We sell games and leisure furniture to families, and our range has no table football game. We need a foosball table for the home, delivered as a kit.

1. Two or four people play, standing at the long sides. Each team has eleven figures on four rods, in rows of 1, 2, 5 and 3. The ball is the standard 35 mm one.
2. Wherever the ball stops on the field, a figure must be able to reach it.
3. In use the table is at most 1,600 mm long, and at most 2.0 m across with rods pulled fully out on both sides. Its top edge is 750 to 1,000 mm above the floor.
4. Two people can lift it: at most 50 kg assembled.
5. It packs flat in a carton of at most 1,600 x 800 mm, and goes together at home with hand tools.
6. A player may lean with 500 N anywhere along a long side's top edge. Handle, rod and cabinet must bear a 200 N pull on a handle, and 150 N pressed down on its middle, wherever the rod stands.
7. A rod slides with 5 N or less.
8. A scored ball leaves the field, stays caught, and is picked out by hand through an opening at least 45 mm wide. Players keep the score, up to ten, on the table.
9. It stands indoors, and can be levelled on floors up to 15 mm out of true.
10. The owner can change a broken figure or a bent rod without taking the cabinet apart.
11. We plan 10,000 tables a year, at a works cost of no more than €120 packed.

Our own shop has a spray line, metal sawing, drilling and welding, panel saws, CNC routers, sheet-metal presses and edge banding. Regular suppliers do die casting, plating, rubber and plastics moulding, turning, aluminium extrusion, upholstery, powder coating and printing, and stock the usual hardware.

# The design

**Where the ball can be reached**

The figures settle the field. A boot's sole swings 70 mm below the rod's axis. The axis is 76 mm above the field, so an upright figure clears it by 6 mm. The ball's centre is 58.5 mm below the axis, so a boot touches a ball up to √(87.5² − 58.5²) = 65 mm from the rod.

Rods closer than 140 mm would let neighbouring boots collide. If I use all of the 1,600 mm length, less the end walls and ball pockets, the pitch becomes about 169 mm. A strip 39 mm wide between rows is then out of reach. I choose 145 mm. Boots clear each other by about 5 mm, and the unreachable strip shrinks to 15 mm. With 77.5 mm from the last rod to the end wall, the field is 1,170 mm long; I make it 680 mm wide.

Across the field, figures stand 245, 120 and 185 mm apart in the rows of two, five and three. Their strokes are 361, 126 and 236 mm, so neighbouring figures' reaches overlap. The goalkeeper moves ±113 mm, which carries his boot past both goalposts.

That leaves each corner, 157 x 197 mm, where no figure reaches. A 210 mm square ramp there rises 9 mm, a slope of 2.5°. One face sends the ball to the defenders, the other to the goalkeeper.

In the goal mouth a slow ball could stop on a level floor, more than 65 mm from the goalkeeper's rod and out of his reach. The floor therefore falls 4 mm toward the pocket, a slope of 5°, and starts to fall 57.5 mm from the rod.

**Rods that pass right through**

A telescopic rod would not poke out at the opposite player. It needs a second tube and another sliding fit on each of eight rods, which the €120 does not favour. The model has one plain tube through both sides, with a rubber cap on the far end; the last weak spot below overturns that choice.

The worst load is 150 N on the handle of a defence rod pulled fully out. The lever from the bearing is 461 mm, so the moment is 69 N m. The weakest section is at the nearest figure's cross hole, when the hole is turned into the top and bottom of the tube. A 16 mm tube with a 2.5 mm wall sees about 325 MPa there, against 355 MPa yield for S355 steel. A 2 mm wall would see about 363 MPa. A solid rod would weigh nearly twice as much. The tubes are chromed.

**Figures, bearings and stops**

Figures moulded onto the rod would save bolts, but a broken one would cost the owner a whole rod. Each figure is therefore a separate ABS moulding with a 16.3 mm bore, held by an M4 screw and lock nut. One mould serves both colours.

Each rod runs in two acetal bearings with 16.4 mm bores, which gives 0.4 mm of play. A flanged nut draws each bearing tight on the side panel. Rubber bumpers stop the rod against the bearings' inner flanges. The outer figures back the bumpers; on the goalkeeper's rod, bolted ABS collars do.

Handles are EPDM rubber with a 15.4 mm bore, stretched onto the 16 mm rod.

**A cabinet that packs flat**

Solid beech or plywood would look well but cost more than faced MDF, and the cost aim decides for MDF with PVC edge banding. Sides of 25 mm would be stiffer, but they add about 6 kg over 15 mm ones. I use 15 mm sides and draw them together with two steel tie rods under the field.

The end walls are 25 mm thick, because the corner screws enter their edges: a 7 mm screw has 9 mm of board on either side. The 9 mm field lies 7 mm deep in grooves in all four walls. Two MDF beams on the tie rods' sleeve nuts support it between the end walls.

**Feet set wide for a leaning player**

Upright legs under the same bolts would put the feet 340 mm from the table's middle. A player leaning 500 N near the end of a side, 627 mm out, then applies 500 × 0.242 = 121 N m about the feet's outer rims, which stand 45 mm further out. The 45 kg table resists with 441 × 0.385 = 170 N m, a thin margin for a player who moves. Legs splayed 21° put the feet 575 mm out, and the same lean applies 4 N m against 273 N m.

The splay costs a moment at the joint. One leg can carry about 620 N, 235 mm from the centre of its bolts, or 146 N m. Three M8 bolts in a triangle take it. The hardest-loaded one sees about 1.4 kN, or 12 MPa on the 15 mm side. The bolts sit in 8.2 mm holes, which locate the leg. A cross panel joins each pair of legs against sway along the rods.

Feet straight under the legs would have their rims 0.3725 m from the middle, measured across the table. When every rod is moved toward the player, 9.4 kg of rods and figures shift by 120 mm on average, and the table's weight acts 9.4 × 120 / 45 = 25 mm nearer him. A pull on a handle, 0.872 m up, would then tip the table at 441 × 0.3475 / 0.872 = 176 N. A steel bar under each pair of legs therefore carries the feet out to 450 mm, and the table stands up to 441 × 0.470 / 0.872 = 238 N.

The bar is a 40 x 30 mm tube with a 1.5 mm wall, bolted up into the legs. A load of 620 N on a foot, 122.5 mm outside the leg, bends it with 76 N m, or 44 MPa at the bolt's hole.

**Catching the goal and counting it**

A ball channel inside the cabinet would have to cross the beams and would add boards. An ABS pocket on each end wall's outer face does the job in one piece. Its sloping hood turns the ball down into a tray with a 21 mm lip. The lip stands 34 mm out from the hood's edge and 32 mm below it, which leaves a hand √(34² + 32²) = 47 mm. A lip 8 mm further in would leave only 41 mm, and a higher hood's edge would let more hard shots bounce out. Ten beads on a rail above each goal keep the score.

**Making 10,000 a year**

- Boards are sawn or routed, and holes in their edges are drilled in jigs. Cut sizes allow for the 1 mm banding; the legs and the goals' sloping floors are painted.
- Tube for the foot bars is sawn and drilled, has end plates and turned M10 bushes welded in, and is painted.
- Rod tube is cut, chamfered, cross-drilled and chromed.
- Figures, bearings, nuts, collars, ramps, pockets, posts and beads are injection moulded, with draft and thin walls. The volume pays for the moulds: 220,000 figures and 160,000 bearings a year.
- Bumpers, handles and caps are pressed in rubber. The polypropylene feet are moulded round M10 bolts.

Bought in are the screws, bolts, nuts, washers, plate nuts, sleeve nuts, edge banding and balls.

**Putting it together**

The shop bands the boards and glues the ramps into the field. At home the bearings go into the sides first. Working upside down, the owner puts the field into one side's groove, screws on the end walls, lays in the beams and adds the second side. The two leg frames follow, then the tie rods, leg bolts, foot bars and feet.

With the table turned over, each rod is pushed through one bearing, through its bumpers, washers and figures, and out through the other bearing. The figures are then bolted. Handles, caps, pockets and scorers come last.

**Check against the brief**

Three changes named below, the one that closes the strip between rows, the telescopic rods and the shorter foot bars, are not yet in the model that follows. They, the buyer's answers on the strip and the feet, and the costing hold up its release.

1. Players, rows and ball: met, with handles at both long sides, eleven figures a team in rows of 1, 2, 5 and 3, and a 35 mm ball.
2. Reach: missed in a 15 mm strip between neighbouring rows. The strip takes shorter figures on lower, closer rods, with their reach checked up to the end walls; or will the buyer let players free such a ball by hand? In the corners the ramps return the ball, and in the goal mouths the sloping floor takes it to the pocket; whether the slowest one rolls off is to be tested.
3. Size: met. The table is 1,432 mm long over the pockets (limit 1,600) and 1,751 mm across with rods out on both sides (limit 2,000). Its top edge is at 920 mm (750 to 1,000).
4. Mass: met, about 45 kg against 50 kg: 29 kg of MDF, 9.4 kg of rods and figures, 3 kg of foot bars and about 4 kg of other parts.
5. Carton and tools: met. The largest pieces for the 1,600 x 800 mm carton are the sides, 1,394 x 300 mm, and the field, 1,220 x 694 mm. Hexagon keys, spanners and a screwdriver drive all screws and bolts.
6. Loads:
   - 500 N lean: the table stays standing; the board under the leg bolts is to be tested.
   - 150 N down: to be tested. The cross hole sees 325 MPa against 355 MPa, before the local peak at its edge, which about doubles it and passes yield; the telescopic rods must do without that hole. At the handle's tip the same load would pass yield.
   - 200 N pull: the table stays standing, since on a gripping floor it begins to tip at 238 N; the handle's grip, estimated at 380 N dry, the corner screws' hold in the end walls and the screws' hold in the cross panels are to be tested.
7. Sliding: to be tested. A 1.3 kg rod at a friction of 0.2 needs about 2.6 N.
8. Goal and score: the opening is met, at 47 mm against 45 mm. Whether every ball stays caught is to be tested. Scoring to ten is met.
9. Levelling: met. Each foot goes 6 mm in and at least 20 mm out, for a floor 15 mm out of true.
10. Repair: met for a figure on the plain rods, since its rod draws out through the bearings. Whether a bent rod still passes them is to be tested.
11. Cost: not costed. Faced MDF and one figure mould serve it; telescopic rods add to it. Materials, labour, moulds and packing must be summed against the €120 before release.

Weak spots I accept, unless a change is named:
- A free table slides at about 130 N of steady pull on a smooth floor.
- The feet stand out 140 mm beyond the sides, near the table's ends, where someone can trip on them. This is not settled: a 200 N pull needs the rims only 200 × 0.872 / 441 + 0.025 = 0.420 m out, so the bars must be shortened, by up to 70 mm at each end, and the buyer asked about what still stands out.
- Only two screws hold each end of a cross panel; if the test loosens them, a third must go between.
- The feet are bare plastic and have no lock nuts.
- A defence rod pushed fully in stands about 410 mm out of the far side. It can hit a child's face: the rods must become telescopic, with figures and collars fixed without bolts through the tube, and their strength, sliding force, repair and cost be worked out anew.

design.py (build123d, millimetres) builds the pieces and their assembly, and ends with product, the parts list, where each made piece names the folder of its shop programs. Its other words: bodies: what moves as one, the first standing still; joins: how the copies of a body hold; joints: a tree, each at 0 in the pose drawn; after: joints that move first; holds_by: the pair that keeps a setting, or hand, or load; loose: taken away before the rest moves; stops: copies that meet at the end of a range; order: each copy with the way it comes from, and how far; show: about six seconds of the product at work; comes_out: pulls right out; carries: the load of its use; yearly: how many are made in a year; spec: the ratings, loads, sizes and flows of such a product. Part 1 of 2:

FILE: design.py
"""Foosball table: an MDF cabinet on four splayed legs, with eight rods that slide and turn."""
from math import cos, radians, tan

from build123d import *


SUB = Mode.SUBTRACT
ON_FLOOR = (Align.CENTER, Align.CENTER, Align.MIN)
UP, DOWN, NEAR, FAR, LEFT, RIGHT = (0, 0, 1), (0, 0, -1), (0, -1, 0), (0, 1, 0), (-1, 0, 0), (1, 0, 0)
DRAFT = 1

# Cabinet. Each board's heights count down from the top edge of the sides.
HEIGHT, FIELD_L, FIELD_W = 920, 1170, 680
SIDE_T, SIDE_H, SIDE_RAKE, SIDE_R = 15, 300, 22, 70
KEEL_X, CHINE_X, CHINE_Y, CHINE_R = 360, 621, -272, 12
EDGE_R, BAND_T = 2, 1
WALL_T, WALL_H, WALL_Y = 25, 260, -140
WALL_X, WALL_TOP = (FIELD_L + WALL_T) / 2, WALL_Y + WALL_H / 2
FIELD_T, FIELD_Y = 9, -124
GROOVE_W, GROOVE_DEPTH, FIELD_PLAY = 9.6, 7.5, 0.5  # deeper than a side springs when a rod is slammed
GROOVE_Y = FIELD_Y - FIELD_T + GROOVE_W / 2
GOAL_W, GOAL_H, GOAL_Y = 200, 92, -93
GOAL_R = 6  # the cutter rounds the goal's corners
GOAL_FALL, GOAL_FALL_L = 4, 45  # the goal's floor falls to the pocket from inside the goalkeeper's reach
RELIEF_R = 4  # beside the field's tongues
CORNER_YS = (WALL_Y + 100, WALL_Y - 100)
CORNER_D, CORNER_L, CORNER_HOLE, WASHER_T = 7, 70, 7.5, 1.6  # 7 mm connector screws for board edges
WALL_PILOT, WALL_PILOT_DEPTH = 5, CORNER_L - SIDE_T + 1  # the screws' core, so that they don't wedge the board
RAMP_L, RAMP_H, RAMP_R = 210, 9, 12  # the field rises in its corners
RAMP_EDGE, RAMP_PLAY, RAMP_WALL, RAMP_RIBS = 1.5, 0.3, 2.5, (45, 90, 135)
RECESS_L = RAMP_L + 2 * RAMP_R
TIE_X, TIE_Y = 276, -156
TIE_L, TIE_WIRE, TIE_THREAD, TIE_THREAD_L = 700, 5.3, 6, 30
SLEEVE_D, SLEEVE_L, SLEEVE_HOLE = 9, 30, 9.5
BEAM_W, BEAM_H = 25, 36
BEAM_GROOVE = BEAM_H - (FIELD_Y - FIELD_T - TIE_Y) + SLEEVE_D / 2
SCREW_D, SCREW_HOLE, SCREW_PILOT = 4.2, 4.5, 3  # for 4.2 mm pan-head screws

# Stand
LEG_L, LEG_W, LEG_T, LEG_SPLAY = 700, 110, 25, 21
FOOT_X, LEG_LIFT = 575, 84  # the legs stand on the foot bars
M8_HOLE, LEG_BOLT_L = 8.2, 55  # a close fit for ISO 7380 M8 bolts, which locate the leg like dowels
LEG_BOLTS = [(316, -205), (316, -268), (388, -268)]
LEG_ON_SIDE = Pos(FOOT_X, LEG_LIFT - HEIGHT) * Rot(0, 0, 90 + LEG_SPLAY)
LEG_HOLES = [tuple((LEG_ON_SIDE.inverse() * Pos(at)).position)[:2] for at in LEG_BOLTS]
PLATE_L, PLATE_W, PLATE_T, BARREL_D, BARREL_L = 60, 20, 2, 12, 10  # an M10 plate nut
PLATE_SCREWS, PLATE_SCREW_L = [(-22, 0), (22, 0)], 32
CROSS_L, CROSS_W, CROSS_T, CROSS_AT = FIELD_W - 2 * LEG_T, 200, 15, 268
CROSS_SCREWS, CROSS_SCREW_L = (-70, 70), 65
CROSS_PILOT_DEPTH = CROSS_SCREW_L - LEG_T + 1
FOOT_D, FOOT_H, FOOT_RIM, FOOT_HUB_D, FOOT_WALL = 90, 36, 12, 24, 3
STUD_D, STUD_L, STUD_Z, STUD_PITCH = 10, 40, 32, 1.5  # an ISO 4017 M10 bolt
STUD_PLAY, STUD_DEPTH = 0.2, 62  # the bar's bolt runs far up a close hole in the leg, which takes a sideways push on the foot
BAR_W, BAR_H, BAR_L, BAR_WALL, BAR_Z = 30, 40, 970, 1.5, 42  # the bars carry the feet outward, so that a pull on a handle doesn't tip the table
BAR_HOLE, BAR_BOLT_L, BUSH_D, BUSH_L = 10.5, 100, 16, 12
SOLE_Y, FOOT_Y = (FIELD_W - LEG_T) / 2, 450

# Rods. A row: figures, their spacing, and the tube's reach from the row's middle to the handle's and the cap's end.
ROD_D, ROD_PITCH, ROD_Y = 16, 145, -48
ROD_WALL, ROD_CHAMFER = 2.5, 0.8
ROWS = {"Goalkeeper rod": (1, 0, 635, 525), "Defence rod": (2, 245, 685, 580),
        "Midfield rod": (5, 120, 590, 462), "Attack rod": (3, 185, 650, 522)}
STATIONS = dict(zip(ROWS, (-3.5, -2.5, -0.5, 1.5)))
PUSHED = (34, 25, 35, 53, -7, -10, 50, 41)  # how far each rod stands pushed in: blue team, then red
M4_HOLE, CROSS_BOLT_L, BOLT_SEAT, BOLT_RECESS, NUT_POCKET = 4.3, 25, 10, 8.2, 7.2  # for an ISO 7045 M4 screw and an ISO 10511 lock nut
SLIP_BORE, BORE_DRAFT = 16.3, 0.15  # figures and collars slide on the rod
FLANGE_D, FLANGE_RIM, FLANGE_T, HUB_D, HUB_H, INNER_HUB_H = 55, 2.6, 3.6, 27, 8, 4
BEARING_HOLE, SHANK_D, SHANK_L, KEY_D, KEY_L, KEY_AT = 24, 23.8, 12.5, 4.2, 8, -11.5
BEARING_BORE, LAND_L, LEAD_IN = 16.4, 12, 0.6
THREAD_D, THREAD_ROOT, THREAD_PITCH, THREAD_CREST, THREAD_PLAY = 22.6, 20, 3, 0.6, 0.2  # a moulded 60 degree thread
NUT_THREAD_Z, NUT_THREAD_TURN = 1.4, 0.9  # less than one turn, so that the nut needs no unscrewing core
BUMPER_D, BUMPER_L, ROD_WASHER_T = 30, 14, 3
RUBBER_BORE, HANDLE_BORE = 15.7, 15.4  # as moulded; they stretch over the rod and grip it
COLLAR_D, COLLAR_L, COLLAR_AT = 25, 24, 194
NUT_BOSS_D, NUT_BOSS_H = 12.5, 15
HANDLE_D, HANDLE_L, HANDLE_DEPTH, HANDLE_NECK, FLUTES = 34, 122, 112, 28, 8
CAP_D, CAP_L, CAP_DEPTH = 23, 21, 17

# Figure: heights count from the rod's axis, and it faces +x.
FIGURE_W, SHOULDER_D = 32, 23
SHIRT = [(-17, 10.5, 12.5), (-13, 10.3, 12.5), (-9, 10.7, 13), (-4.5, 12.8, 14), (0, 14, 14.5), (4.5, 12.5, 14.2), (9, 10, 13), (13, 8.7, 11), (16, 6.5, 7)]  # height, half depth, half width
SHORTS = [(-31, 10.5, 12.5), (-16, 9.7, 11.5)]
BOOT = [(-9, -59, 24, 9), (-6.5, -60, 24.7, 19.5), (0, -60, 25, 20), (6.5, -60, 24.7, 19.5), (9, -59, 24, 9)]  # depth, height of the middle, width, height
HEAD_Z, HEAD_R, NECK_R, HAIR_R, HAIR_Z, CROWN_Z = 29, 9.5, 7.5, 10.5, 35, 42
SHIN_Y, SHIN_Z, SHIN_L, ANKLE_R, KNEE_R = 3, -41, 28, 7.6, 7.9
CORE_Z, CORE_D, CORE_STEPS = -100, 11, [(18, -4), (13, 38.5)]  # cored up from the sole so that it doesn't sink: each step's width and top

# Goal pocket: x counts from the end wall, y from the top edge of the sides.
POCKET_WALL, POCKET_W, POCKET_TAPER = 3, 208, 7
POCKET_FLANGE, POCKET_Y = (234, 218), -125
POCKET_SCREWS, POCKET_SCREW_L = [(x, y) for x in (-93, 93) for y in (-27, -227)], 19
HOOD = [(0, -41), (17, -43), (84, -120), (62, -180), (106, -195), (106, -218), (0, -212)]  # the tray's floor falls toward its lip
HOOD_RADII, TRAY_Y = (10, 20, 4, 4, 6), -204
HOOD_EDGE, POCKET_DRAW = (68, -162), 5  # the hood stops a bouncing ball; the mould draws downward with the floor

# Scorer
POST_AT, POST_W, POST_L, POST_H, POST_WALL, POST_FLOOR = 143, 24, 26, 29, 2, 3
POST_BOSS_D, POST_RECESS, POST_SCREW_L = 12.6, 8.4, 25
RAIL_D, RAIL_HOLE, RAIL_Z, RAIL_L = 8, 8.3, 14, 272
BEADS, BEAD_W, BEAD_L, BEAD_WALL, BEAD_BORE = 10, 22, 23, 2, 8.4
BEAD_END = POST_AT - POST_L / 2
BEAD_RUN = 2 * BEAD_END - BEADS * BEAD_L
BALL_D = 35  # the standard table football ball


def figure_ys(row):
    count, spacing = ROWS[row][:2]
    return [(k - (count - 1) / 2) * spacing for k in range(count)]


def collar_ys(row):
    return [-COLLAR_AT, COLLAR_AT] if ROWS[row][0] == 1 else []


def backing(row):
    """From the row's middle to the face that backs each bumper's washer."""
    return COLLAR_AT + COLLAR_L / 2 if collar_ys(row) else figure_ys(row)[-1] + FIGURE_W / 2


def half_stroke(row):
    return FIELD_W / 2 - INNER_HUB_H - backing(row) - ROD_WASHER_T - BUMPER_L


def both(points):
    return [(way * x, y) for way in (1, -1) for x, y in points]


ROD_HOLES = both([(at * ROD_PITCH, ROD_Y) for at in STATIONS.values()])
CORNER_HOLES = both([(WALL_X, y) for y in CORNER_YS])
TIE_HOLES = both([(TIE_X, TIE_Y)])
KEY_HOLES = [(x, y + KEY_AT) for x, y in ROD_HOLES]


def side_outline():
    with BuildSketch() as outline:
        bow = CHINE_X - CHINE_Y * tan(radians(SIDE_RAKE))
        with BuildLine():
            Polyline((CHINE_X, CHINE_Y), (bow, 0), (-bow, 0), (-CHINE_X, CHINE_Y))
            Line((-KEEL_X, -SIDE_H), (KEEL_X, -SIDE_H))
            for way in (1, -1):
                TangentArc((way * KEEL_X, -SIDE_H), (way * CHINE_X, CHINE_Y), tangent=(way, 0))
        make_face()
        fillet(outline.vertices().group_by(Axis.Y)[1], CHINE_R)
        fillet(outline.vertices().group_by(Axis.Y)[-1], SIDE_R)
    return outline.sketch


def side_board():
    with BuildSketch() as board:
        add(side_outline())
        offset(amount=-BAND_T)
    return board.sketch


def groove(span):
    """Takes the edge of the field, and runs on past the span at both ends."""
    with BuildSketch() as slot, Locations((0, GROOVE_Y)):
        SlotCenterToCenter(span + 2 * GROOVE_DEPTH, GROOVE_W)
    return slot.sketch


def make_side_panel():
    """Lies with its inner face at z = 0."""
    with BuildPart() as side:
        extrude(side_board(), SIDE_T, dir=DOWN)
        extrude(groove(FIELD_L), GROOVE_DEPTH, dir=DOWN, mode=SUB)
        for points, d in ((ROD_HOLES, BEARING_HOLE), (KEY_HOLES, SCREW_HOLE), (CORNER_HOLES, CORNER_HOLE), (both(LEG_BOLTS), M8_HOLE), (TIE_HOLES, SLEEVE_HOLE)):
            with Locations(points):
                Hole(d / 2)
    return side.part


def goal_mouth():
    with BuildSketch() as mouth, Locations((0, GOAL_Y)):
        RectangleRounded(GOAL_W, GOAL_H, GOAL_R)
    return mouth.sketch


def wall_outline():
    with BuildSketch() as outline, Locations((0, WALL_Y - BAND_T / 2)):
        Rectangle(FIELD_W, WALL_H - BAND_T)
    return outline.sketch


CORNER_SEATS = [Plane((x, y, -WALL_T / 2), z_dir=(x, 0, 0)) for x, y in both([(FIELD_W / 2, y) for y in CORNER_YS])]
POST_SEATS = [Plane((x, WALL_TOP - BAND_T, -WALL_T / 2), z_dir=(0, 1, 0)) for x in (-POST_AT, POST_AT)]
POCKET_SEATS = [Plane((x, y, -WALL_T), z_dir=(0, 0, -1)) for x, y in POCKET_SCREWS]
WALL_HOLES = [(CORNER_SEATS, WALL_PILOT, WALL_PILOT_DEPTH), (POST_SEATS, SCREW_PILOT, POST_SCREW_L), (POCKET_SEATS, SCREW_PILOT, POCKET_SCREW_L)]


def make_end_wall():
    """Lies with its inner face at z = 0."""
    with BuildPart() as wall:
        extrude(wall_outline() - goal_mouth(), WALL_T, dir=DOWN)
        extrude(groove(FIELD_W), GROOVE_DEPTH, dir=DOWN, mode=SUB)
        for seats, d, depth in WALL_HOLES:
            with Locations(seats):
                Hole(d / 2, depth)
    return wall.part


def field_outline():
    """The edges lie in the walls' grooves, and a tongue floors each goal mouth."""
    length, tongue = FIELD_L + 2 * (GROOVE_DEPTH - FIELD_PLAY), GOAL_W - 2 * FIELD_PLAY
    with BuildSketch() as outline:
        Rectangle(length, FIELD_W + 2 * (GROOVE_DEPTH - FIELD_PLAY))
        Rectangle(FIELD_L + 2 * WALL_T, tongue)
        with GridLocations(length, tongue + 2 * RELIEF_R, 2, 2):
            Circle(RELIEF_R, mode=SUB)
    return outline.sketch


RECESS_AT = FIELD_PLAY + RAMP_L + RAMP_PLAY - RECESS_L / 2
RECESSES = both([(FIELD_L / 2 - RECESS_AT, way * (FIELD_W / 2 - RECESS_AT)) for way in (1, -1)])


def recess(at):
    # Sinks a ramp's edge flush with the field, and bares the board for its glue
    with BuildSketch() as seat, Locations(at):
        RectangleRounded(RECESS_L, RECESS_L, RAMP_R)
    return seat.sketch


def make_playfield():
    with BuildPart() as field:
        extrude(field_outline(), FIELD_T, dir=DOWN)
        for at in RECESSES:
            extrude(recess(at), RAMP_EDGE, dir=DOWN, mode=SUB)
        start = FIELD_L / 2 + WALL_T - GOAL_FALL_L
        end = start + 2 * GOAL_FALL_L  # the cut runs on past the field's edge
        with BuildSketch(Plane.XZ):
            for way in (1, -1):
                Polygon((way * start, 0), (way * end, -2 * GOAL_FALL), (way * end, 2 * GOAL_FALL), align=None)
        extrude(amount=GOAL_W / 2 + RELIEF_R, both=True, mode=SUB)
    return field.part


def ramp_wedge(wall):
    """A corner ramp with its high corner at the origin, or with a wall the room under it."""
    top = (0, 0, RAMP_EDGE + RAMP_H - wall)
    with BuildPart() as wedge:
        with BuildSketch() as plan, Locations((wall, wall)):
            Rectangle(RAMP_L - 2 * wall, RAMP_L - 2 * wall, align=Align.MIN)
            fillet(plan.vertices().sort_by_distance((0, 0))[-1], RAMP_R)
        extrude(amount=RAMP_H + 2 * RAMP_EDGE, taper=DRAFT)
        for normal in ((RAMP_H, 0, RAMP_L), (0, RAMP_H, RAMP_L)):
            split(bisect_by=Plane(top, z_dir=normal), keep=Keep.BOTTOM)
    return wedge.part


def ramp_room():
    # Ribs across the room carry the slopes
    with BuildPart() as room:
        add(ramp_wedge(RAMP_WALL))
        for plane in (Plane.XZ, Plane.YZ):
            with BuildSketch(plane), Locations([(at, 0) for at in RAMP_RIBS]):
                Trapezoid(0.75 * RAMP_WALL, RAMP_H, 90 + DRAFT, align=(Align.CENTER, Align.MIN))
            extrude(amount=RAMP_L, both=True, mode=SUB)
    return room.part


def make_corner_ramp():
    """Covers the corner that no figure reaches: one slope rolls the ball to the defenders, the other to the goalkeeper."""
    with BuildPart() as ramp:
        add(ramp_wedge(0))
        add(ramp_room(), mode=SUB)
    return ramp.part


def make_beam():
    # Carries the field, and rides on the sleeve nuts of the tie rod in its groove
    with BuildPart() as beam:
        Box(FIELD_W, BEAM_W, BEAM_H)
        with Locations((0, 0, BEAM_H / 2 - BEAM_GROOVE)):
            Box(FIELD_W, SLEEVE_HOLE, BEAM_GROOVE, align=ON_FLOOR, mode=SUB)
    return beam.part


def make_tie_rod():
    # It draws the two sides together
    with BuildPart() as tie:
        Cylinder(TIE_WIRE / 2, TIE_L)
        with Locations([(0, 0, way * (TIE_L - TIE_THREAD_L) / 2) for way in (1, -1)]):
            Cylinder(TIE_THREAD / 2, TIE_THREAD_L)
    return tie.part


def leg_outline():
    """x runs up the leg's centre line; both ends are cut level."""
    skew = LEG_W / 2 * tan(radians(LEG_SPLAY))
    with BuildSketch() as outline:
        Polygon((-skew, -LEG_W / 2), (LEG_L - skew, -LEG_W / 2), (LEG_L + skew, LEG_W / 2), (skew, LEG_W / 2), align=None)
    return outline.sketch


LEG_SOLE = Plane((0, 0, -LEG_T / 2), x_dir=Vector(FAR).rotate(Axis.Z, -LEG_SPLAY), z_dir=Vector(LEFT).rotate(Axis.Z, -LEG_SPLAY))
SOLE_HOLES = [([LEG_SOLE], BARREL_D + STUD_PLAY, BARREL_L + 1), ([LEG_SOLE], STUD_D + STUD_PLAY, STUD_DEPTH),
              ([LEG_SOLE.shift_origin(LEG_SOLE.from_local_coords(at)) for at in PLATE_SCREWS], SCREW_PILOT, PLATE_SCREW_L)]
LEG_SCREWS = [(CROSS_AT + at, 0) for at in CROSS_SCREWS]


def make_leg():
    with BuildPart() as leg:
        extrude(leg_outline(), LEG_T, dir=DOWN)
        fillet(leg.edges().filter_by(Plane.XY), EDGE_R)
        for points, d in ((LEG_HOLES, M8_HOLE), (LEG_SCREWS, SCREW_HOLE)):
            with Locations(points):
                Hole(d / 2)
        for seats, d, depth in SOLE_HOLES:
            with Locations(seats):
                add(turned((0, 0), (d / 2, 0), (d / 2, -depth), (0, -depth - 0.3 * d)), mode=SUB)
    return leg.part


CROSS_SEATS = [Plane((x, y, 0), z_dir=(x, 0, 0)) for x, y in both([(CROSS_L / 2, y) for y in CROSS_SCREWS])]


def make_cross_panel():
    with BuildPart() as panel:
        Box(CROSS_L, CROSS_W - 2 * BAND_T, CROSS_T)
        with Locations(CROSS_SEATS):
            Hole(SCREW_PILOT / 2, CROSS_PILOT_DEPTH)
    return panel.part


def turned(*points):
    """A solid of revolution about z, from the (radius, height) corners of its section."""
    with BuildPart() as body:
        with BuildSketch(Plane.XZ):
            Polygon(*points, align=None)
        revolve()
    return body.part


STUD_ON_FOOT = Pos(0, 0, STUD_Z) * Rot(180, 0, 0)


def foot_hollow():
    # The room under the foot's cone, parted by six ribs
    r, hub = FOOT_D / 2 - FOOT_WALL, FOOT_HUB_D / 2
    with BuildPart() as hollow:
        add(turned((0, 0), (r, 0), (r - 0.3, FOOT_RIM - 1.5), (hub + 1.5, FOOT_H - 7.5), (hub + 0.2, FOOT_H - 7.5), (hub, STUD_Z - 9.5), (0, STUD_Z - 9.5)))
        with BuildSketch([Plane.XZ.rotated((0, 0, a)) for a in (0, 60, 120)]), Locations((0, 2)):
            Trapezoid(1.6, FOOT_H, 90.6, align=(Align.CENTER, Align.MIN))
        extrude(amount=r, both=True, mode=SUB)
    return hollow.part


def make_foot():
    r, hub = FOOT_D / 2, FOOT_HUB_D / 2
    with BuildPart() as foot:
        add(turned((0, 0), (r, 0), (r - 0.15, FOOT_RIM), (hub + 1, FOOT_H - 4), (hub, FOOT_H), (0, FOOT_H)))
        fillet(foot.edges().filter_by(GeomType.CIRCLE).sort_by(Axis.Z)[1], 3)
        add(foot_hollow(), mode=SUB)
        add(STUD_ON_FOOT * make_foot_stud(), mode=SUB)
    return foot.part


def make_foot_bar():
    """A tube along y with closed ends, and a threaded bush welded in over each foot."""
    with BuildPart() as bar:
        Box(BAR_W, BAR_L, BAR_H, align=ON_FLOOR)
        fillet(bar.edges(), EDGE_R)
        with Locations([(0, way * SOLE_Y) for way in (1, -1)]):
            Hole(BAR_HOLE / 2)
        with Locations((0, 0, BAR_WALL)):
            Box(BAR_W - 2 * BAR_WALL, BAR_L - 2 * BAR_WALL, BAR_H - 2 * BAR_WALL, align=ON_FLOOR, mode=SUB)
        with Locations([(0, way * FOOT_Y) for way in (1, -1)]):
            Cylinder(BUSH_D / 2, BUSH_L, align=ON_FLOOR)
            Cylinder(STUD_D / 2, BUSH_L, align=ON_FLOOR, mode=SUB)
    return bar.part


def rod_seats(row):
    return [Plane((ROD_D / 2, y, 0), z_dir=RIGHT) for y in figure_ys(row) + collar_ys(row)]


def make_rod(row):
    """Along y, the handle's end toward -y."""
    with BuildPart() as rod:
        with BuildSketch(Plane.XZ.offset(ROWS[row][2])):
            Circle(ROD_D / 2)
            Circle(ROD_D / 2 - ROD_WALL, mode=SUB)
        extrude(amount=-sum(ROWS[row][2:]))
        chamfer(rod.edges().filter_by(GeomType.CIRCLE).group_by(SortBy.RADIUS)[-1], ROD_CHAMFER)
        with Locations(rod_seats(row)):
            Hole(M4_HOLE / 2, ROD_D)
    return rod.part


def make_goalkeeper_rod():
    return make_rod("Goalkeeper rod")


def make_defence_rod():
    return make_rod("Defence rod")


def make_midfield_rod():
    return make_rod("Midfield rod")


def make_attack_rod():
    return make_rod("Attack rod")

def flange(bore, height):
    """The domed disc and hub that a bearing and its nut show; it lies on the panel at z = 0."""
    r, hub = FLANGE_D / 2, HUB_D / 2
    with BuildPart() as disc:
        with BuildSketch(Plane.XZ) as section:
            with BuildLine():
                Polyline((hub + 1, FLANGE_T), (hub, height), (bore, height), (bore, 0), (r, 0), (r, FLANGE_RIM))
                RadiusArc((r, FLANGE_RIM), (hub + 1, FLANGE_T), -140)
            make_face()
            for corner in ((r, FLANGE_RIM), (hub + 1, FLANGE_T), (hub, height)):
                fillet(section.vertices().sort_by_distance(corner)[0], 1.2)
        revolve()
    return disc.part


def helical(section, z, turns):
    """The (radius, height) corners of a section, swept right-handed about z from +x at that height."""
    with BuildPart() as coil:
        with BuildSketch(Plane.XZ), Locations((0, z)):
            Polygon(*section, align=None)
        sweep(path=Edge.make_helix(THREAD_PITCH, turns * THREAD_PITCH, THREAD_ROOT / 2, (0, 0, z)), is_frenet=True)
    return coil.part


def thread_width(depth):
    return THREAD_CREST + 2 * depth * tan(radians(30))


def ridge(crest, root):
    """The section of a thread, from its crest's radius into the wall."""
    wide = thread_width(abs(root - crest)) / 2
    return [(crest, -THREAD_CREST / 2), (crest, THREAD_CREST / 2), (root, wide), (root, -wide)]


NUT_BORE, NUT_CREST = THREAD_D / 2 + THREAD_PLAY, THREAD_ROOT / 2 + THREAD_PLAY
BEARING_END = -SIDE_T - HUB_H
BEARING_THREAD_Z = -SIDE_T - NUT_THREAD_Z - THREAD_PITCH - thread_width((THREAD_D / 2 - NUT_CREST) / 2) - 0.02  # the flanks bear when the nut is tight


def bearing_shank():
    # A key in the panel's hole keeps it from turning, and its end is threaded for the nut
    r, root = SHANK_D / 2, THREAD_ROOT / 2
    with BuildPart() as shank:
        add(turned((0, 0), (r, 0), (r, -SHANK_L), (root, -SHANK_L - 1), (root, BEARING_END), (0, BEARING_END)))
        with Locations((0, KEY_AT, -KEY_L)):
            Cylinder(KEY_D / 2, KEY_L, align=ON_FLOOR)
        for turn in range(2):
            add(helical(ridge(THREAD_D / 2, root - 0.1), BEARING_THREAD_Z + turn * THREAD_PITCH, 1))
    return shank.part


def bearing_bore():
    r, mouth, middle = BEARING_BORE / 2, BEARING_BORE / 2 + BORE_DRAFT, -SIDE_T / 2
    return turned((0, INNER_HUB_H), (mouth + LEAD_IN, INNER_HUB_H), (mouth, INNER_HUB_H - LEAD_IN), (r, middle + LAND_L / 2),
                  (r, middle - LAND_L / 2), (mouth, BEARING_END + LEAD_IN), (mouth + LEAD_IN, BEARING_END), (0, BEARING_END))


def make_bearing():
    """It goes in from the field's side, and the nut draws it tight on the panel."""
    with BuildPart() as bearing:
        add([flange(BEARING_BORE / 2 - 1, INNER_HUB_H), bearing_shank()])
        add(bearing_bore(), mode=SUB)
    return bearing.part

def make_bearing_nut():
    with BuildPart() as nut:
        add(flange(NUT_BORE, HUB_H))
        add(helical(ridge(NUT_CREST, NUT_BORE + 0.1), NUT_THREAD_Z, NUT_THREAD_TURN))
    return nut.part


def garment(rows):
    with BuildPart() as body:
        for z, depth, width in rows:
            with BuildSketch(Plane.XY.offset(z)):
                Ellipse(width, depth, rotation=90)
        loft()
    return body.part


def boot():
    with BuildPart() as body:
        for x, z, width, height in BOOT:
            with BuildSketch(Plane.YZ.offset(x)), Locations((0, z)):
                RectangleRounded(width, height, 2)
        loft(ruled=True)
    return body.part


def hair():
    with BuildPart() as cap:
        with BuildSketch(Plane.YZ):
            with BuildLine():
                Polyline((2, CROWN_Z), (0, CROWN_Z), (0, HAIR_Z - 3), (HAIR_R - 3, HAIR_Z - 3), (HAIR_R, HAIR_Z))
                TangentArc((2, CROWN_Z), (HAIR_R, HAIR_Z), tangent=(1, 0))
            make_face()
        revolve()
    return cap.part


def figure_core():
    with BuildPart() as core:
        for width, top in CORE_STEPS:
            with BuildSketch(Plane.XY.offset(CORE_Z)):
                SlotOverall(width, CORE_D, rotation=90)
            extrude(amount=top - CORE_Z, taper=DRAFT / 2)
    return core.part


def bolt_seat(way):
    """The cross bolt's hole, with the recess for its head (1) or the pocket for its nut (-1)."""
    with BuildPart() as seat:
        with BuildSketch(Plane((way * BOLT_SEAT, 0, 0), x_dir=(0, 1, 0), z_dir=(way, 0, 0))):
            Circle(BOLT_RECESS / 2) if way > 0 else RegularPolygon(NUT_POCKET / 2, 6, major_radius=False)
        extrude(amount=6, taper=-DRAFT)
        Cone(M4_HOLE / 2 - 0.1, M4_HOLE / 2 + 0.05, BOLT_SEAT, rotation=(0, way * 90, 0), align=ON_FLOOR)
    return seat.part


def sleeve(d, length):
    """A tube along y that slides on the rod."""
    r, bore, end = d / 2, SLIP_BORE / 2, length / 2
    return Rot(90, 0, 90) * turned((bore, 0), (bore + BORE_DRAFT, -end), (r - 1, -end), (r, 1 - end), (r, end - 1), (r - 1, end), (bore + BORE_DRAFT, end))


def make_figure():
    """One moulding, which slides on the rod and is bolted through it."""
    with BuildPart() as figure:
        add(garment(SHIRT))
        add(garment(SHORTS))
        with Locations((0, SHIN_Y, SHIN_Z), (0, -SHIN_Y, SHIN_Z)):
            Cone(ANKLE_R, KNEE_R, SHIN_L, rotation=(0, 0, 90))
        add(boot())
        with Locations((0, 0, HEAD_Z - HEAD_R)):
            Cylinder(NECK_R, 12, rotation=(0, 0, 90))
        with Locations((0, 0, HEAD_Z)):
            Sphere(HEAD_R, rotation=(0, 0, 90))
        add(hair())
        with Locations((HEAD_R - 0.8, 0, HEAD_Z - 2)):  # nose
            Sphere(2.2, rotation=(90, 0, 180))
        Cylinder(SLIP_BORE / 2 + 1, FIGURE_W, rotation=(90, 0, 0), mode=SUB)
        add(sleeve(SHOULDER_D, FIGURE_W))
        add([figure_core(), bolt_seat(1), bolt_seat(-1)], mode=SUB)
    return figure.part


def make_collar():
    with BuildPart() as collar:
        add(sleeve(COLLAR_D, COLLAR_L))
        with Locations(Plane((1 - BOLT_SEAT, 0, 0), z_dir=LEFT)):  # shrouds the nut
            Cone(NUT_BOSS_D / 2, NUT_BOSS_D / 2 - 0.3, NUT_BOSS_H - BOLT_SEAT + 1, align=ON_FLOOR)
        add([bolt_seat(1), bolt_seat(-1)], mode=SUB)
    return collar.part


def make_bumper():
    with BuildPart() as bumper:
        Cylinder(BUMPER_D / 2, BUMPER_L, align=ON_FLOOR)
        fillet(bumper.edges().filter_by(GeomType.CIRCLE), 3)
        Hole(RUBBER_BORE / 2)
        chamfer(bumper.edges().filter_by(GeomType.CIRCLE).group_by(SortBy.RADIUS)[1], LEAD_IN)
    return bumper.part


def grip_bore(d, depth):
    """A blind bore that ends at z = 0, with a lead-in for the rod."""
    return turned((0, 0), (d / 2, 0), (d / 2, 2 - depth), (ROD_D / 2 + LEAD_IN, -depth), (0, -depth))


def make_handle():
    """The rod's end seats at z = 0."""
    r, mouth, end = HANDLE_D / 2, -HANDLE_DEPTH, HANDLE_L - HANDLE_DEPTH
    with BuildPart() as handle:
        with BuildSketch(Plane.XZ) as section:
            with BuildLine():
                Polyline((0, end), (0, mouth), (r - 5, mouth))
                Spline((r - 5, mouth), (r - 0.5, mouth + 13), (HANDLE_NECK / 2, mouth + 32), (r, mouth + 52), tangents=((1, 1), (0, 1)))
                Line((r, mouth + 52), (r, end - 3))
                RadiusArc((r, end - 3), (0, end), -50)
            make_face()
            fillet(section.vertices().group_by(Axis.X)[-1].sort_by(Axis.Y)[-1], 5)
        revolve()
        with BuildSketch(Plane.XY.offset(mouth + 32)), PolarLocations(r + 4, FLUTES, 180 / FLUTES):
            Circle(5)
        extrude(amount=HANDLE_L, mode=SUB)
        add(grip_bore(HANDLE_BORE, HANDLE_DEPTH), mode=SUB)
    return handle.part


def make_end_cap():
    """The rod's end seats at z = 0."""
    with BuildPart() as cap:
        with Locations((0, 0, -CAP_DEPTH)):
            Cone(CAP_D / 2, CAP_D / 2 - 0.4, CAP_L, align=ON_FLOOR)
            fillet(cap.edges().sort_by(Axis.Z)[-1], 5)
        add(grip_bore(RUBBER_BORE, CAP_DEPTH), mode=SUB)
    return cap.part


def pocket_plan(wall):
    """The wedge between the pocket's sides, outside or inside their walls."""
    with BuildPart() as wedge:
        with BuildSketch(Plane.XZ):
            Trapezoid(POCKET_W - 2 * wall, 120, 90 - POCKET_TAPER, align=(Align.CENTER, Align.MIN))
        extrude(amount=SIDE_H)
    return wedge.part


def pocket_body(wall):
    """The hood and tray, standing on the end wall at z = 0; with a wall, the room inside."""
    with BuildPart() as body:
        with BuildSketch(Plane.ZY) as section:
            Polygon(*[(-2 * POCKET_WALL, HOOD[0][1]), *HOOD, (-2 * POCKET_WALL, HOOD[-1][1])][::-1], align=None)
            for corner, radius in zip(HOOD[1:], HOOD_RADII):
                fillet(section.vertices().sort_by_distance(corner)[0], radius)
            if wall:
                offset(amount=-wall)
                lip, fall = HOOD[4][0] - wall, tan(radians(POCKET_DRAW + 2 * DRAFT))
                eaves = [(x, HOOD_EDGE[1] + (HOOD_EDGE[0] - x) * fall) for x in (lip, 0)]
                Polygon((0, TRAY_Y), (lip, TRAY_Y), *eaves, align=None)  # opens the tray
        extrude(amount=POCKET_W, both=True)
        add(pocket_plan(wall), mode=Mode.INTERSECT)
        if not wall:
            sides = body.faces().filter_by(lambda face: abs(face.normal_at().X) > 0.9)
            fillet(sides.edges().filter_by(lambda edge: edge.center().Z > 0.1), 2.5)
    return body.part


def make_goal_pocket():
    with BuildPart() as pocket:
        with BuildSketch():
            with Locations((0, POCKET_Y)):
                RectangleRounded(*POCKET_FLANGE, 14)
            with Locations(POCKET_SCREWS):
                Circle(SCREW_HOLE / 2 + 0.2, mode=SUB)
        extrude(amount=POCKET_WALL / cos(radians(POCKET_DRAW)), dir=Vector(UP).rotate(Axis.X, POCKET_DRAW))
        add(pocket_body(0))
        add(pocket_body(POCKET_WALL), mode=SUB)
    return pocket.part


def block(width, length, height, radius):
    """A drafted block with round corners and a round top edge."""
    with BuildPart() as body:
        with BuildSketch():
            Rectangle(width, length)
        extrude(amount=height, taper=DRAFT)
        fillet(body.edges().filter_by(lambda edge: edge.center().Z > 0), radius)
    return body.part


def post_room():
    with BuildPart() as room:
        add(block(POST_W - 2 * POST_WALL, POST_L - 2 * POST_WALL, POST_H - POST_WALL, 6 - POST_WALL))
        Cone(POST_BOSS_D / 2 - 0.4, POST_BOSS_D / 2, POST_H, align=ON_FLOOR, mode=SUB)
    return room.part


def make_score_post():
    """The rail enters its -y face and ends at the screw's boss."""
    with BuildPart() as post:
        add(block(POST_W, POST_L, POST_H, 6))
        add(post_room(), mode=SUB)
        with Locations((0, 0, POST_FLOOR)):
            Cone(POST_RECESS / 2, POST_RECESS / 2 + 0.3, POST_H, align=ON_FLOOR, mode=SUB)
        Hole(SCREW_HOLE / 2)
        with Locations(Plane.XZ.shift_origin((0, 0, RAIL_Z)).offset(POST_L / 2)):
            Hole(RAIL_HOLE / 2, 2 * POST_WALL)
    return post.part


def make_score_rail():
    with BuildPart() as rail:
        Cylinder(RAIL_D / 2, RAIL_L)
    return rail.part


def bead_room():
    # The bead is cored from one end, round the tube that rides on the rail
    with BuildPart() as room:
        add(block(BEAD_W - 2 * BEAD_WALL, BEAD_W - 2 * BEAD_WALL, BEAD_L - BEAD_WALL, 4 - BEAD_WALL))
        Cone(BEAD_BORE / 2 + 1.6, BEAD_BORE / 2 + 1.9, BEAD_L, align=ON_FLOOR, mode=SUB)
    return room.part


def make_score_bead():
    r = BEAD_BORE / 2
    with BuildPart() as bead:
        add(block(BEAD_W, BEAD_W, BEAD_L, 4))
        add(bead_room(), mode=SUB)
        add(turned((0, 0), (r + 0.2, 0), (r, BEAD_L - 3), (r, BEAD_L), (0, BEAD_L)), mode=SUB)
    return bead.part


# Bought parts
def round_head_screw(d, length, head_d, head_h, key=None, pointed=False):
    """With a key's size a socket button screw; without, a pan-head screw with a cross recess, pointed if it cuts its own thread."""
    with BuildPart() as screw:
        Cylinder(head_d / 2, head_h, align=ON_FLOOR)
        fillet(screw.edges().sort_by(Axis.Z)[-1], 0.8 * head_h if key else 0.5 * head_h)
        point = 0.8 * d if pointed else 0.6
        add(turned((0, 0), (d / 2, 0), (d / 2, point - length), (0.4 if pointed else d / 2 - 0.6, -length), (0, -length)))
        with BuildSketch(Plane.XY.offset(head_h)):
            if key:
                RegularPolygon(key / 2, 6, major_radius=False)
            else:
                Rectangle(d, 1)
                Rectangle(1, d)
        extrude(amount=-0.6 * head_h, mode=SUB)
    return screw.part


def hexagon(across, height, bore=0):
    with BuildPart() as nut:
        with BuildSketch():
            RegularPolygon(across / 2, 6, major_radius=False)
            if bore:
                Circle(bore / 2, mode=SUB)
        extrude(amount=height)
    return nut.part


def lock_nut(d, across, hex_h, height):
    with BuildPart() as nut:
        add([hexagon(across, hex_h, d), ring(0.9 * across, d, height)])
    return nut.part


def ring(outside, bore, height):
    return turned((bore / 2, 0), (outside / 2, 0), (outside / 2, height), (bore / 2, height))


def make_foot_stud(length=STUD_L):
    with BuildPart() as stud:
        add(hexagon(16, 6.4))
        Cylinder(STUD_D / 2, length, align=(Align.CENTER, Align.CENTER, Align.MAX))
    return stud.part


def make_plate_nut():
    # Its plate is screwed to the leg's sole and carries the table
    with BuildPart() as nut:
        with BuildSketch():
            RectangleRounded(PLATE_L, PLATE_W, 3)
            with Locations(PLATE_SCREWS):
                Circle(SCREW_HOLE / 2, mode=SUB)
        extrude(amount=-PLATE_T)
        Cylinder(BARREL_D / 2, BARREL_L, align=ON_FLOOR)
        Hole(STUD_D / 2)
    return nut.part


def make_side_band():
    with BuildPart() as band:
        extrude(side_outline(), SIDE_T, dir=DOWN)
        fillet(band.edges().filter_by(Plane.XY), 0.8 * BAND_T)
        extrude(side_board(), SIDE_T, dir=DOWN, mode=SUB)
    return band.part


def make_wall_band():
    """The scorer's screws pass through it."""
    with BuildPart() as band:
        with Locations((0, WALL_TOP - BAND_T / 2, -WALL_T / 2)):
            Box(FIELD_W, BAND_T, WALL_T)
        with Locations(POST_SEATS):
            Hole(SCREW_HOLE / 2)
    return band.part


def make_goal_band():
    """Lines the goal's posts and bar."""
    with BuildPart() as band:
        with BuildSketch():
            add(goal_mouth())
            offset(amount=-BAND_T, mode=SUB)
            split(bisect_by=Plane((0, FIELD_Y + FIELD_PLAY, 0), z_dir=FAR))
        extrude(amount=WALL_T, dir=DOWN)
    return band.part


def make_cross_band():
    with BuildPart() as band, Locations((0, (CROSS_W - BAND_T) / 2)):
        Box(CROSS_L, BAND_T, CROSS_T)
    return band.part


def make_sleeve_nut():
    with BuildPart() as nut:
        add(turned((0, 3), (7.5, 3), (9.5, 1.5), (9.5, 0), (SLEEVE_D / 2, 0), (SLEEVE_D / 2, -SLEEVE_L), (TIE_THREAD / 2, -SLEEVE_L), (TIE_THREAD / 2, -2), (0, -2)))
        add(hexagon(5, 3), mode=SUB)
    return nut.part


def make_ball():
    with BuildPart() as ball:
        Sphere(BALL_D / 2)
    return ball.part


# Places. All that comes in pairs is turned half round the table's middle.
TURNS = [Rot(0, 0, 0), Rot(0, 0, 180)]
FLIP, TO_FAR, TO_NEAR = Rot(180, 0, 0), Rot(-90, 0, 0), Rot(90, 0, 0)
SIDES = [turn * Pos(0, FIELD_W / 2, HEIGHT) * TO_NEAR for turn in TURNS]
WALLS = [turn * Pos(-FIELD_L / 2, 0, HEIGHT) * Rot(0, 0, 90) * TO_NEAR for turn in TURNS]
RAMPS = [turn * Pos(FIELD_PLAY - FIELD_L / 2, way * (FIELD_PLAY - FIELD_W / 2), HEIGHT + FIELD_Y - RAMP_EDGE) * Rot(0, 0, angle)
         for turn in TURNS for way, angle in ((1, 0), (-1, -90))]
STANDS = [turn * Pos(0, 0, HEIGHT) * TO_NEAR * LEG_ON_SIDE for turn in TURNS]
LEGS = [stand * Pos(0, 0, z) for stand in STANDS for z in (FIELD_W / 2, LEG_T - FIELD_W / 2)]
CROSSES = [stand * Plane((CROSS_AT, 0, 0), x_dir=UP, z_dir=FAR).location for stand in STANDS]
SOLES, FEET = ([turn * Pos(FOOT_X, way * y, 0) for turn in TURNS for way in (-1, 1)] for y in (SOLE_Y, FOOT_Y))
BARS = [turn * Pos(FOOT_X, 0, BAR_Z) for turn in TURNS]
SCORERS = [turn * Pos(-WALL_X, 0, HEIGHT + WALL_TOP) for turn in TURNS]
POSTS = [scorer * turn * Pos(0, POST_AT, 0) for scorer in SCORERS for turn in TURNS]
RODS = [(row, turn * Pos(STATIONS[row] * ROD_PITCH, pushed, HEIGHT + ROD_Y))
        for (turn, row), pushed in zip([(turn, row) for turn in TURNS for row in ROWS], PUSHED)]
FIGURES = [(k, rod * Pos(0, y, 0)) for k, (row, rod) in enumerate(RODS) for y in figure_ys(row)]
COLLARS = [(k, rod * Pos(0, y, 0)) for k, (row, rod) in enumerate(RODS) for y in collar_ys(row)]
BACKINGS = [(k, rod * way * Pos(0, 0, backing(row))) for k, (row, rod) in enumerate(RODS) for way in (TO_NEAR, TO_FAR)]
BLUE, RED = FIGURES[:11], FIGURES[11:]
BALL_AT = Vector(246, -160, HEIGHT + FIELD_Y + BALL_D / 2)


def on_sides(points, z):
    """At these holes of both sides, z from the inner face, pointing away from the panel."""
    return [side * Pos(x, y, z) * (FLIP if z < 0 else Pos()) for side in SIDES for x, y in points]


BEARING_NUTS = on_sides(ROD_HOLES, -SIDE_T)

if __name__ == "__main__":
    side, wall, beam, tie, leg, cross, foot = make_side_panel(), make_end_wall(), make_beam(), make_tie_rod(), make_leg(), make_cross_panel(), make_foot()
    rods = {row: make_rod(row) for row in ROWS}
    bearing, bearing_nut, figure, collar = make_bearing(), make_bearing_nut(), make_figure(), make_collar()
    side_band, wall_band, goal_band, cross_band = make_side_band(), make_wall_band(), make_goal_band(), make_cross_band()
    bumper, handle, cap = make_bumper(), make_handle(), make_end_cap()
    pocket, post, rail, bead = make_goal_pocket(), make_score_post(), make_score_rail(), make_score_bead()
    corner_screw, leg_bolt = round_head_screw(CORNER_D, CORNER_L, 15, 3, 4), round_head_screw(8, LEG_BOLT_L, 14, 4.4, 5)
    figure_bolt = round_head_screw(4, CROSS_BOLT_L, 8, 3.1)
    panel_screw, plate_screw, pocket_screw, post_screw = (round_head_screw(SCREW_D, length, 8, 3.5, pointed=True)
                                                          for length in (CROSS_SCREW_L, PLATE_SCREW_L, POCKET_SCREW_L, POST_SCREW_L))
    corner_washer, leg_washer, rod_washer = ring(19, 8.4, WASHER_T), ring(16, 8.4, WASHER_T), ring(30, 17, ROD_WASHER_T)
    ramp, plate_nut, bar, bar_bolt = make_corner_ramp(), make_plate_nut(), make_foot_bar(), make_foot_stud(BAR_BOLT_L)
    leg_nut, figure_nut, sleeve_nut, stud = lock_nut(8, 13, 6.8, 9.2), lock_nut(4, 7, 3.2, 5), make_sleeve_nut(), make_foot_stud()
    assembly = Compound(children=[
        *[at * side for at in SIDES],  # Side panel
        *[at * side_band for at in SIDES],  # Side band
        *[at * wall for at in WALLS],  # End wall
        *[at * wall_band for at in WALLS],  # Wall band
        *[at * goal_band for at in WALLS],  # Goal band
        Pos(0, 0, HEIGHT + FIELD_Y) * make_playfield(),  # Playfield-1
        *[at * ramp for at in RAMPS],  # Corner ramp

        *[Pos(x, 0, HEIGHT + FIELD_Y - FIELD_T - BEAM_H / 2) * Rot(0, 0, 90) * FLIP * beam for x, _ in TIE_HOLES],  # Beam
        *[Pos(x, 0, HEIGHT + y) * TO_FAR * tie for x, y in TIE_HOLES],  # Tie rod
        *[at * sleeve_nut for at in on_sides(TIE_HOLES, -SIDE_T)],  # Sleeve nut
        *[at * corner_washer for at in on_sides(CORNER_HOLES, -SIDE_T)],  # Corner washer
        *[at * corner_screw for at in on_sides(CORNER_HOLES, -SIDE_T - WASHER_T)],  # Corner screw
        *[at * leg for at in LEGS],  # Leg
        *[at * cross for at in CROSSES],  # Cross panel
        *[at * turn * cross_band for at in CROSSES for turn in TURNS],  # Cross band
        *[at * way * Pos(x, y, FIELD_W / 2) * panel_screw for at in STANDS for way in (Pos(), FLIP) for x, y in LEG_SCREWS],  # Panel screw
        *[at * leg_bolt for at in on_sides(both(LEG_BOLTS), -SIDE_T - WASHER_T)],  # Leg bolt
        *[at * leg_washer for z in (-SIDE_T, LEG_T) for at in on_sides(both(LEG_BOLTS), z)],  # Leg washer
        *[at * leg_nut for at in on_sides(both(LEG_BOLTS), LEG_T + WASHER_T)],  # Leg nut
        *[at * Pos(0, 0, LEG_LIFT) * plate_nut for at in SOLES],  # Plate nut
        *[at * Pos(x, y, LEG_LIFT - PLATE_T) * FLIP * plate_screw for at in SOLES for x, y in PLATE_SCREWS],  # Plate screw
        *[at * bar for at in BARS],  # Foot bar
        *[at * Pos(0, 0, BAR_Z) * FLIP * bar_bolt for at in SOLES],  # Bar bolt
        *[at * foot for at in FEET],  # Foot
        *[at * STUD_ON_FOOT * stud for at in FEET],  # Foot stud
        *[at * bearing for at in on_sides(ROD_HOLES, 0)],  # Bearing
        *[at * bearing_nut for at in BEARING_NUTS],  # Bearing nut
        *[at * rods[row] for row, at in RODS[0::4]],  # Goalkeeper rod
        *[at * rods[row] for row, at in RODS[1::4]],  # Defence rod
        *[at * rods[row] for row, at in RODS[2::4]],  # Midfield rod
        *[at * rods[row] for row, at in RODS[3::4]],  # Attack rod
        *[at * figure for _, at in BLUE],  # Blue figure
        *[at * figure for _, at in RED],  # Red figure
        *[at * collar for _, at in COLLARS],  # Collar
        *[at * Plane.YZ.offset(BOLT_SEAT).location * figure_bolt for _, at in FIGURES + COLLARS],  # Cross bolt
        *[at * Plane.YZ.offset(-BOLT_SEAT).location * FLIP * figure_nut for _, at in FIGURES + COLLARS],  # Cross nut
        *[at * rod_washer for _, at in BACKINGS],  # Rod washer
        *[at * Pos(0, 0, ROD_WASHER_T) * bumper for _, at in BACKINGS],  # Bumper
        *[at * TO_NEAR * Pos(0, 0, ROWS[row][2]) * handle for row, at in RODS],  # Handle
        *[at * TO_FAR * Pos(0, 0, ROWS[row][3]) * cap for row, at in RODS],  # End cap
        *[at * Pos(0, 0, -WALL_T) * Rot(0, 180, 0) * pocket for at in WALLS],  # Goal pocket
        *[at * Pos(x, y, -WALL_T - POCKET_WALL) * FLIP * pocket_screw for at in WALLS for x, y in POCKET_SCREWS],  # Pocket screw
        *[at * post for at in POSTS],  # Score post

        *[at * Pos(0, 0, POST_FLOOR) * post_screw for at in POSTS],  # Post screw
        *[at * Pos(0, 0, RAIL_Z) * TO_FAR * rail for at in SCORERS],  # Score rail
        *[at * Pos(0, BEAD_END - k * BEAD_L, RAIL_Z) * TO_NEAR * bead for at in SCORERS for k in range(BEADS)],  # Score bead
        Pos(BALL_AT) * make_ball(),  # Ball-1
    ])


def copies(piece, *numbers):
    return [f"{piece}-{n}" for n in numbers]


def run(piece, first, last):
    return copies(piece, *range(first, last + 1))


def put(names, way, travel):
    return {"put": names, "from": list(way), "travel": travel}


def rod_parts(k):
    """The pieces on a rod in their order from its handle's end, the rod itself, and the numbers of its cross bolts."""
    row, team = RODS[k][0], ("Blue", "Red")[k // 4]
    men = copies(f"{team} figure", *[n % len(BLUE) + 1 for n, (rod, _) in enumerate(FIGURES) if rod == k])
    near, far = ([f"Bumper-{2 * k + end}", f"Rod washer-{2 * k + end}", *([f"Collar-{k // 2 + end}"] if collar_ys(row) else [])] for end in (1, 2))
    return near + men + far[::-1], f"{row}-{k // 4 + 1}", [n + 1 for n, (rod, _) in enumerate(FIGURES + COLLARS) if rod == k]


def rod_body(k):
    threaded, rod, bolts = rod_parts(k)
    return [rod, *threaded, *copies("Cross bolt", *bolts), *copies("Cross nut", *bolts), f"Handle-{k + 1}", f"End cap-{k + 1}"]


def rod_steps(k):
    """In the standing table, the rod is pushed in through one bearing, each piece in turn and the other bearing; then the pieces are bolted."""
    (threaded, rod, bolts), way = rod_parts(k), 1 - 2 * (k // 4)
    return [*[put([piece], UP, 150) for piece in threaded], put([rod], (0, -way, 0), 1100),
            put(copies("Cross nut", *bolts), (-way, 0, 0), 10), put(copies("Cross bolt", *bolts), (way, 0, 0), 30)]


def side_steps(n, out):
    return [{"put": copies("Side panel", n)}, {"put": copies("Side band", n), "in_place": "wound"}, put(run("Bearing", 8 * n - 7, 8 * n), (0, -out, 0), 40),
            *[{**put(copies("Bearing nut", k + 1), (0, out, 0), 12), "lead": THREAD_PITCH, "at": list(BEARING_NUTS[k].position)} for k in range(8 * n - 8, 8 * n)]]


def wall_steps(n):
    return [{"put": copies("End wall", n)}, put(copies("Wall band", n), UP, 10), put(copies("Goal band", n), RIGHT, 30)]


def stand_steps(n, near):
    along = (CROSSES[n - 1] * Pos(0, 1, 0)).position - CROSSES[n - 1].position
    return [{"put": copies("Cross panel", n)}, put(copies("Cross band", 2 * n - 1), along, 10), put(copies("Cross band", 2 * n), -along, 10),
            put(copies("Leg", 2 * n - 1), (0, near, 0), 30), put(run("Panel screw", 4 * n - 3, 4 * n - 2), (0, near, 0), 80),
            put(copies("Leg", 2 * n), (0, -near, 0), 30), put(run("Panel screw", 4 * n - 1, 4 * n), (0, -near, 0), 80),
            put(run("Plate nut", 2 * n - 1, 2 * n), DOWN, 30), put(run("Plate screw", 4 * n - 3, 4 * n), DOWN, 40)]


def foot_steps(n):
    return [{"put": copies("Foot stud", n)}, put(copies("Foot", n), DOWN, 20)]


def scorer_steps(n, far):
    return [{"put": copies("Score rail", n)}, *[put([bead], (0, -far, 0), RAIL_L) for bead in run("Score bead", BEADS * (n - 1) + 1, BEADS * n)],
            put(copies("Score post", 2 * n - 1), (0, far, 0), 20), put(copies("Score post", 2 * n), (0, -far, 0), 20)]


def made(folder, material, finish):
    return {"folder": folder, "material": material, "finish": finish}


def bought(name, finish="zinc steel", **more):
    return {"bought": name, "finish": finish, **more}


def band(width, finish):
    """Seals a board's cut edge: it is glued on hot from the roll, and trimmed flush."""
    return bought(f"PVC edge banding {width} x {BAND_T}", finish, material="PVC", flexible=True)


def thread(male, d, pitch, start, end, y=0):
    return {"male": male, "d": d, "pitch": pitch, "from": [0, y, start], "to": [0, y, end]}


ROD_NAMES = [f"{team} {row.lower()}" for team in ("blue", "red") for row in ROWS]
ROD_RANGES = [[-half_stroke(row) - at.position.Y, half_stroke(row) - at.position.Y] for row, at in RODS]
SHOT = Vector(WALL_X, -20, BALL_AT.Z) - BALL_AT
OPEN_GOAL = {"red goalkeeper rod.slide": 70, "red defence rod.slide": 60}

product = {
    "name": "Foosball table",
    "yearly": 10000,
    "pieces": {
        "Side panel": made("side_panel", "MDF", "maple"),
        "End wall": made("end_wall", "MDF", "maple"),
        "Playfield": made("playfield", "MDF", "#3f7352 plastic"),
        "Corner ramp": made("corner_ramp", "ABS", "#3f7352 plastic"),
        "Beam": made("beam", "MDF", "MDF"),
        "Leg": made("leg", "MDF", "#51575f paint"),
        "Cross panel": made("cross_panel", "MDF", "maple"),
        "Tie rod": {**made("tie_rod", "mild steel S235", "zinc steel"),
                    "threads": [thread(True, TIE_THREAD, 1, way * TIE_L / 2, way * (TIE_L / 2 - TIE_THREAD_L)) for way in (1, -1)]},
        "Foot": made("foot", "PP", "black plastic"),
        "Foot bar": {**made("foot_bar", "mild steel S235", "#51575f paint"),
                     "threads": [thread(False, STUD_D, STUD_PITCH, 0, BUSH_L, way * FOOT_Y) for way in (1, -1)]},
        **{row: made(row.lower().replace(" ", "_"), "structural steel S355", "chrome") for row in ROWS},
        "Bearing": made("bearing", "acetal (POM)", "black plastic"),
        "Bearing nut": made("bearing_nut", "acetal (POM)", "black plastic"),
        "Blue figure": made("figure", "ABS", "#2a6fc0 plastic"),
        "Red figure": made("figure", "ABS", "#a81c30 plastic"),
        "Collar": made("collar", "ABS", "black plastic"),
        "Bumper": made("bumper", "rubber NR", "black rubber"),
        "Handle": made("handle", "rubber EPDM", "black rubber"),
        "End cap": made("end_cap", "rubber EPDM", "black rubber"),
        "Goal pocket": made("goal_pocket", "ABS", "#d2d1cb plastic"),
        "Score post": made("score_post", "ABS", "white plastic"),
        "Score rail": made("score_rail", "stainless steel 304", "stainless steel"),
        "Score bead": made("score_bead", "ABS", "white plastic"),
        "Sleeve nut": bought("connector cap nut M6 x 30", "nickel", material="steel", threads=[thread(False, TIE_THREAD, 1, -SLEEVE_L, -2)]),
        "Side band": band(SIDE_T, "#b5a48e plastic"),
        "Wall band": band(WALL_T, "#d9c5a3 plastic"),
        "Goal band": band(WALL_T, "black plastic"),
        "Cross band": band(CROSS_T, "black plastic"),
        "Plate nut": bought(f"screw-on plate nut M10, {PLATE_L} x {PLATE_W}", material="steel", threads=[thread(False, STUD_D, STUD_PITCH, -PLATE_T, BARREL_L)]),
        "Corner screw": bought(f"connector screw {CORNER_D} x {CORNER_L}, hexagon socket", "nickel", material="steel",
                               threads=[thread(True, CORNER_D, -3, 0, -CORNER_L)]),
        "Corner washer": bought("washer 5/16 x 3/4 in", "nickel", material="steel"),
        "Leg bolt": bought(f"ISO7380 M8x{LEG_BOLT_L}", "blackened steel"),
        "Leg washer": bought("ISO7089 M8", "blackened steel"),
        "Leg nut": bought("ISO7040 M8"),
        "Panel screw": bought(f"TAPPING {SCREW_D}x{CROSS_SCREW_L}", "blackened steel"),
        "Plate screw": bought(f"TAPPING {SCREW_D}x{PLATE_SCREW_L}"),
        "Pocket screw": bought(f"TAPPING {SCREW_D}x{POCKET_SCREW_L}", "blackened steel"),
        "Post screw": bought(f"TAPPING {SCREW_D}x{POST_SCREW_L}"),
        "Foot stud": bought(f"ISO4017 M10x{STUD_L}"),
        "Bar bolt": bought(f"ISO4017 M10x{BAR_BOLT_L}"),
        "Cross bolt": bought(f"ISO7045 M4x{CROSS_BOLT_L}"),
        "Cross nut": bought("ISO10511 M4"),
        "Rod washer": bought("NYLON M16", "black plastic"),
        "Ball": bought("table football ball 35 mm", "white plastic", material="ABS", grams=23),
    },
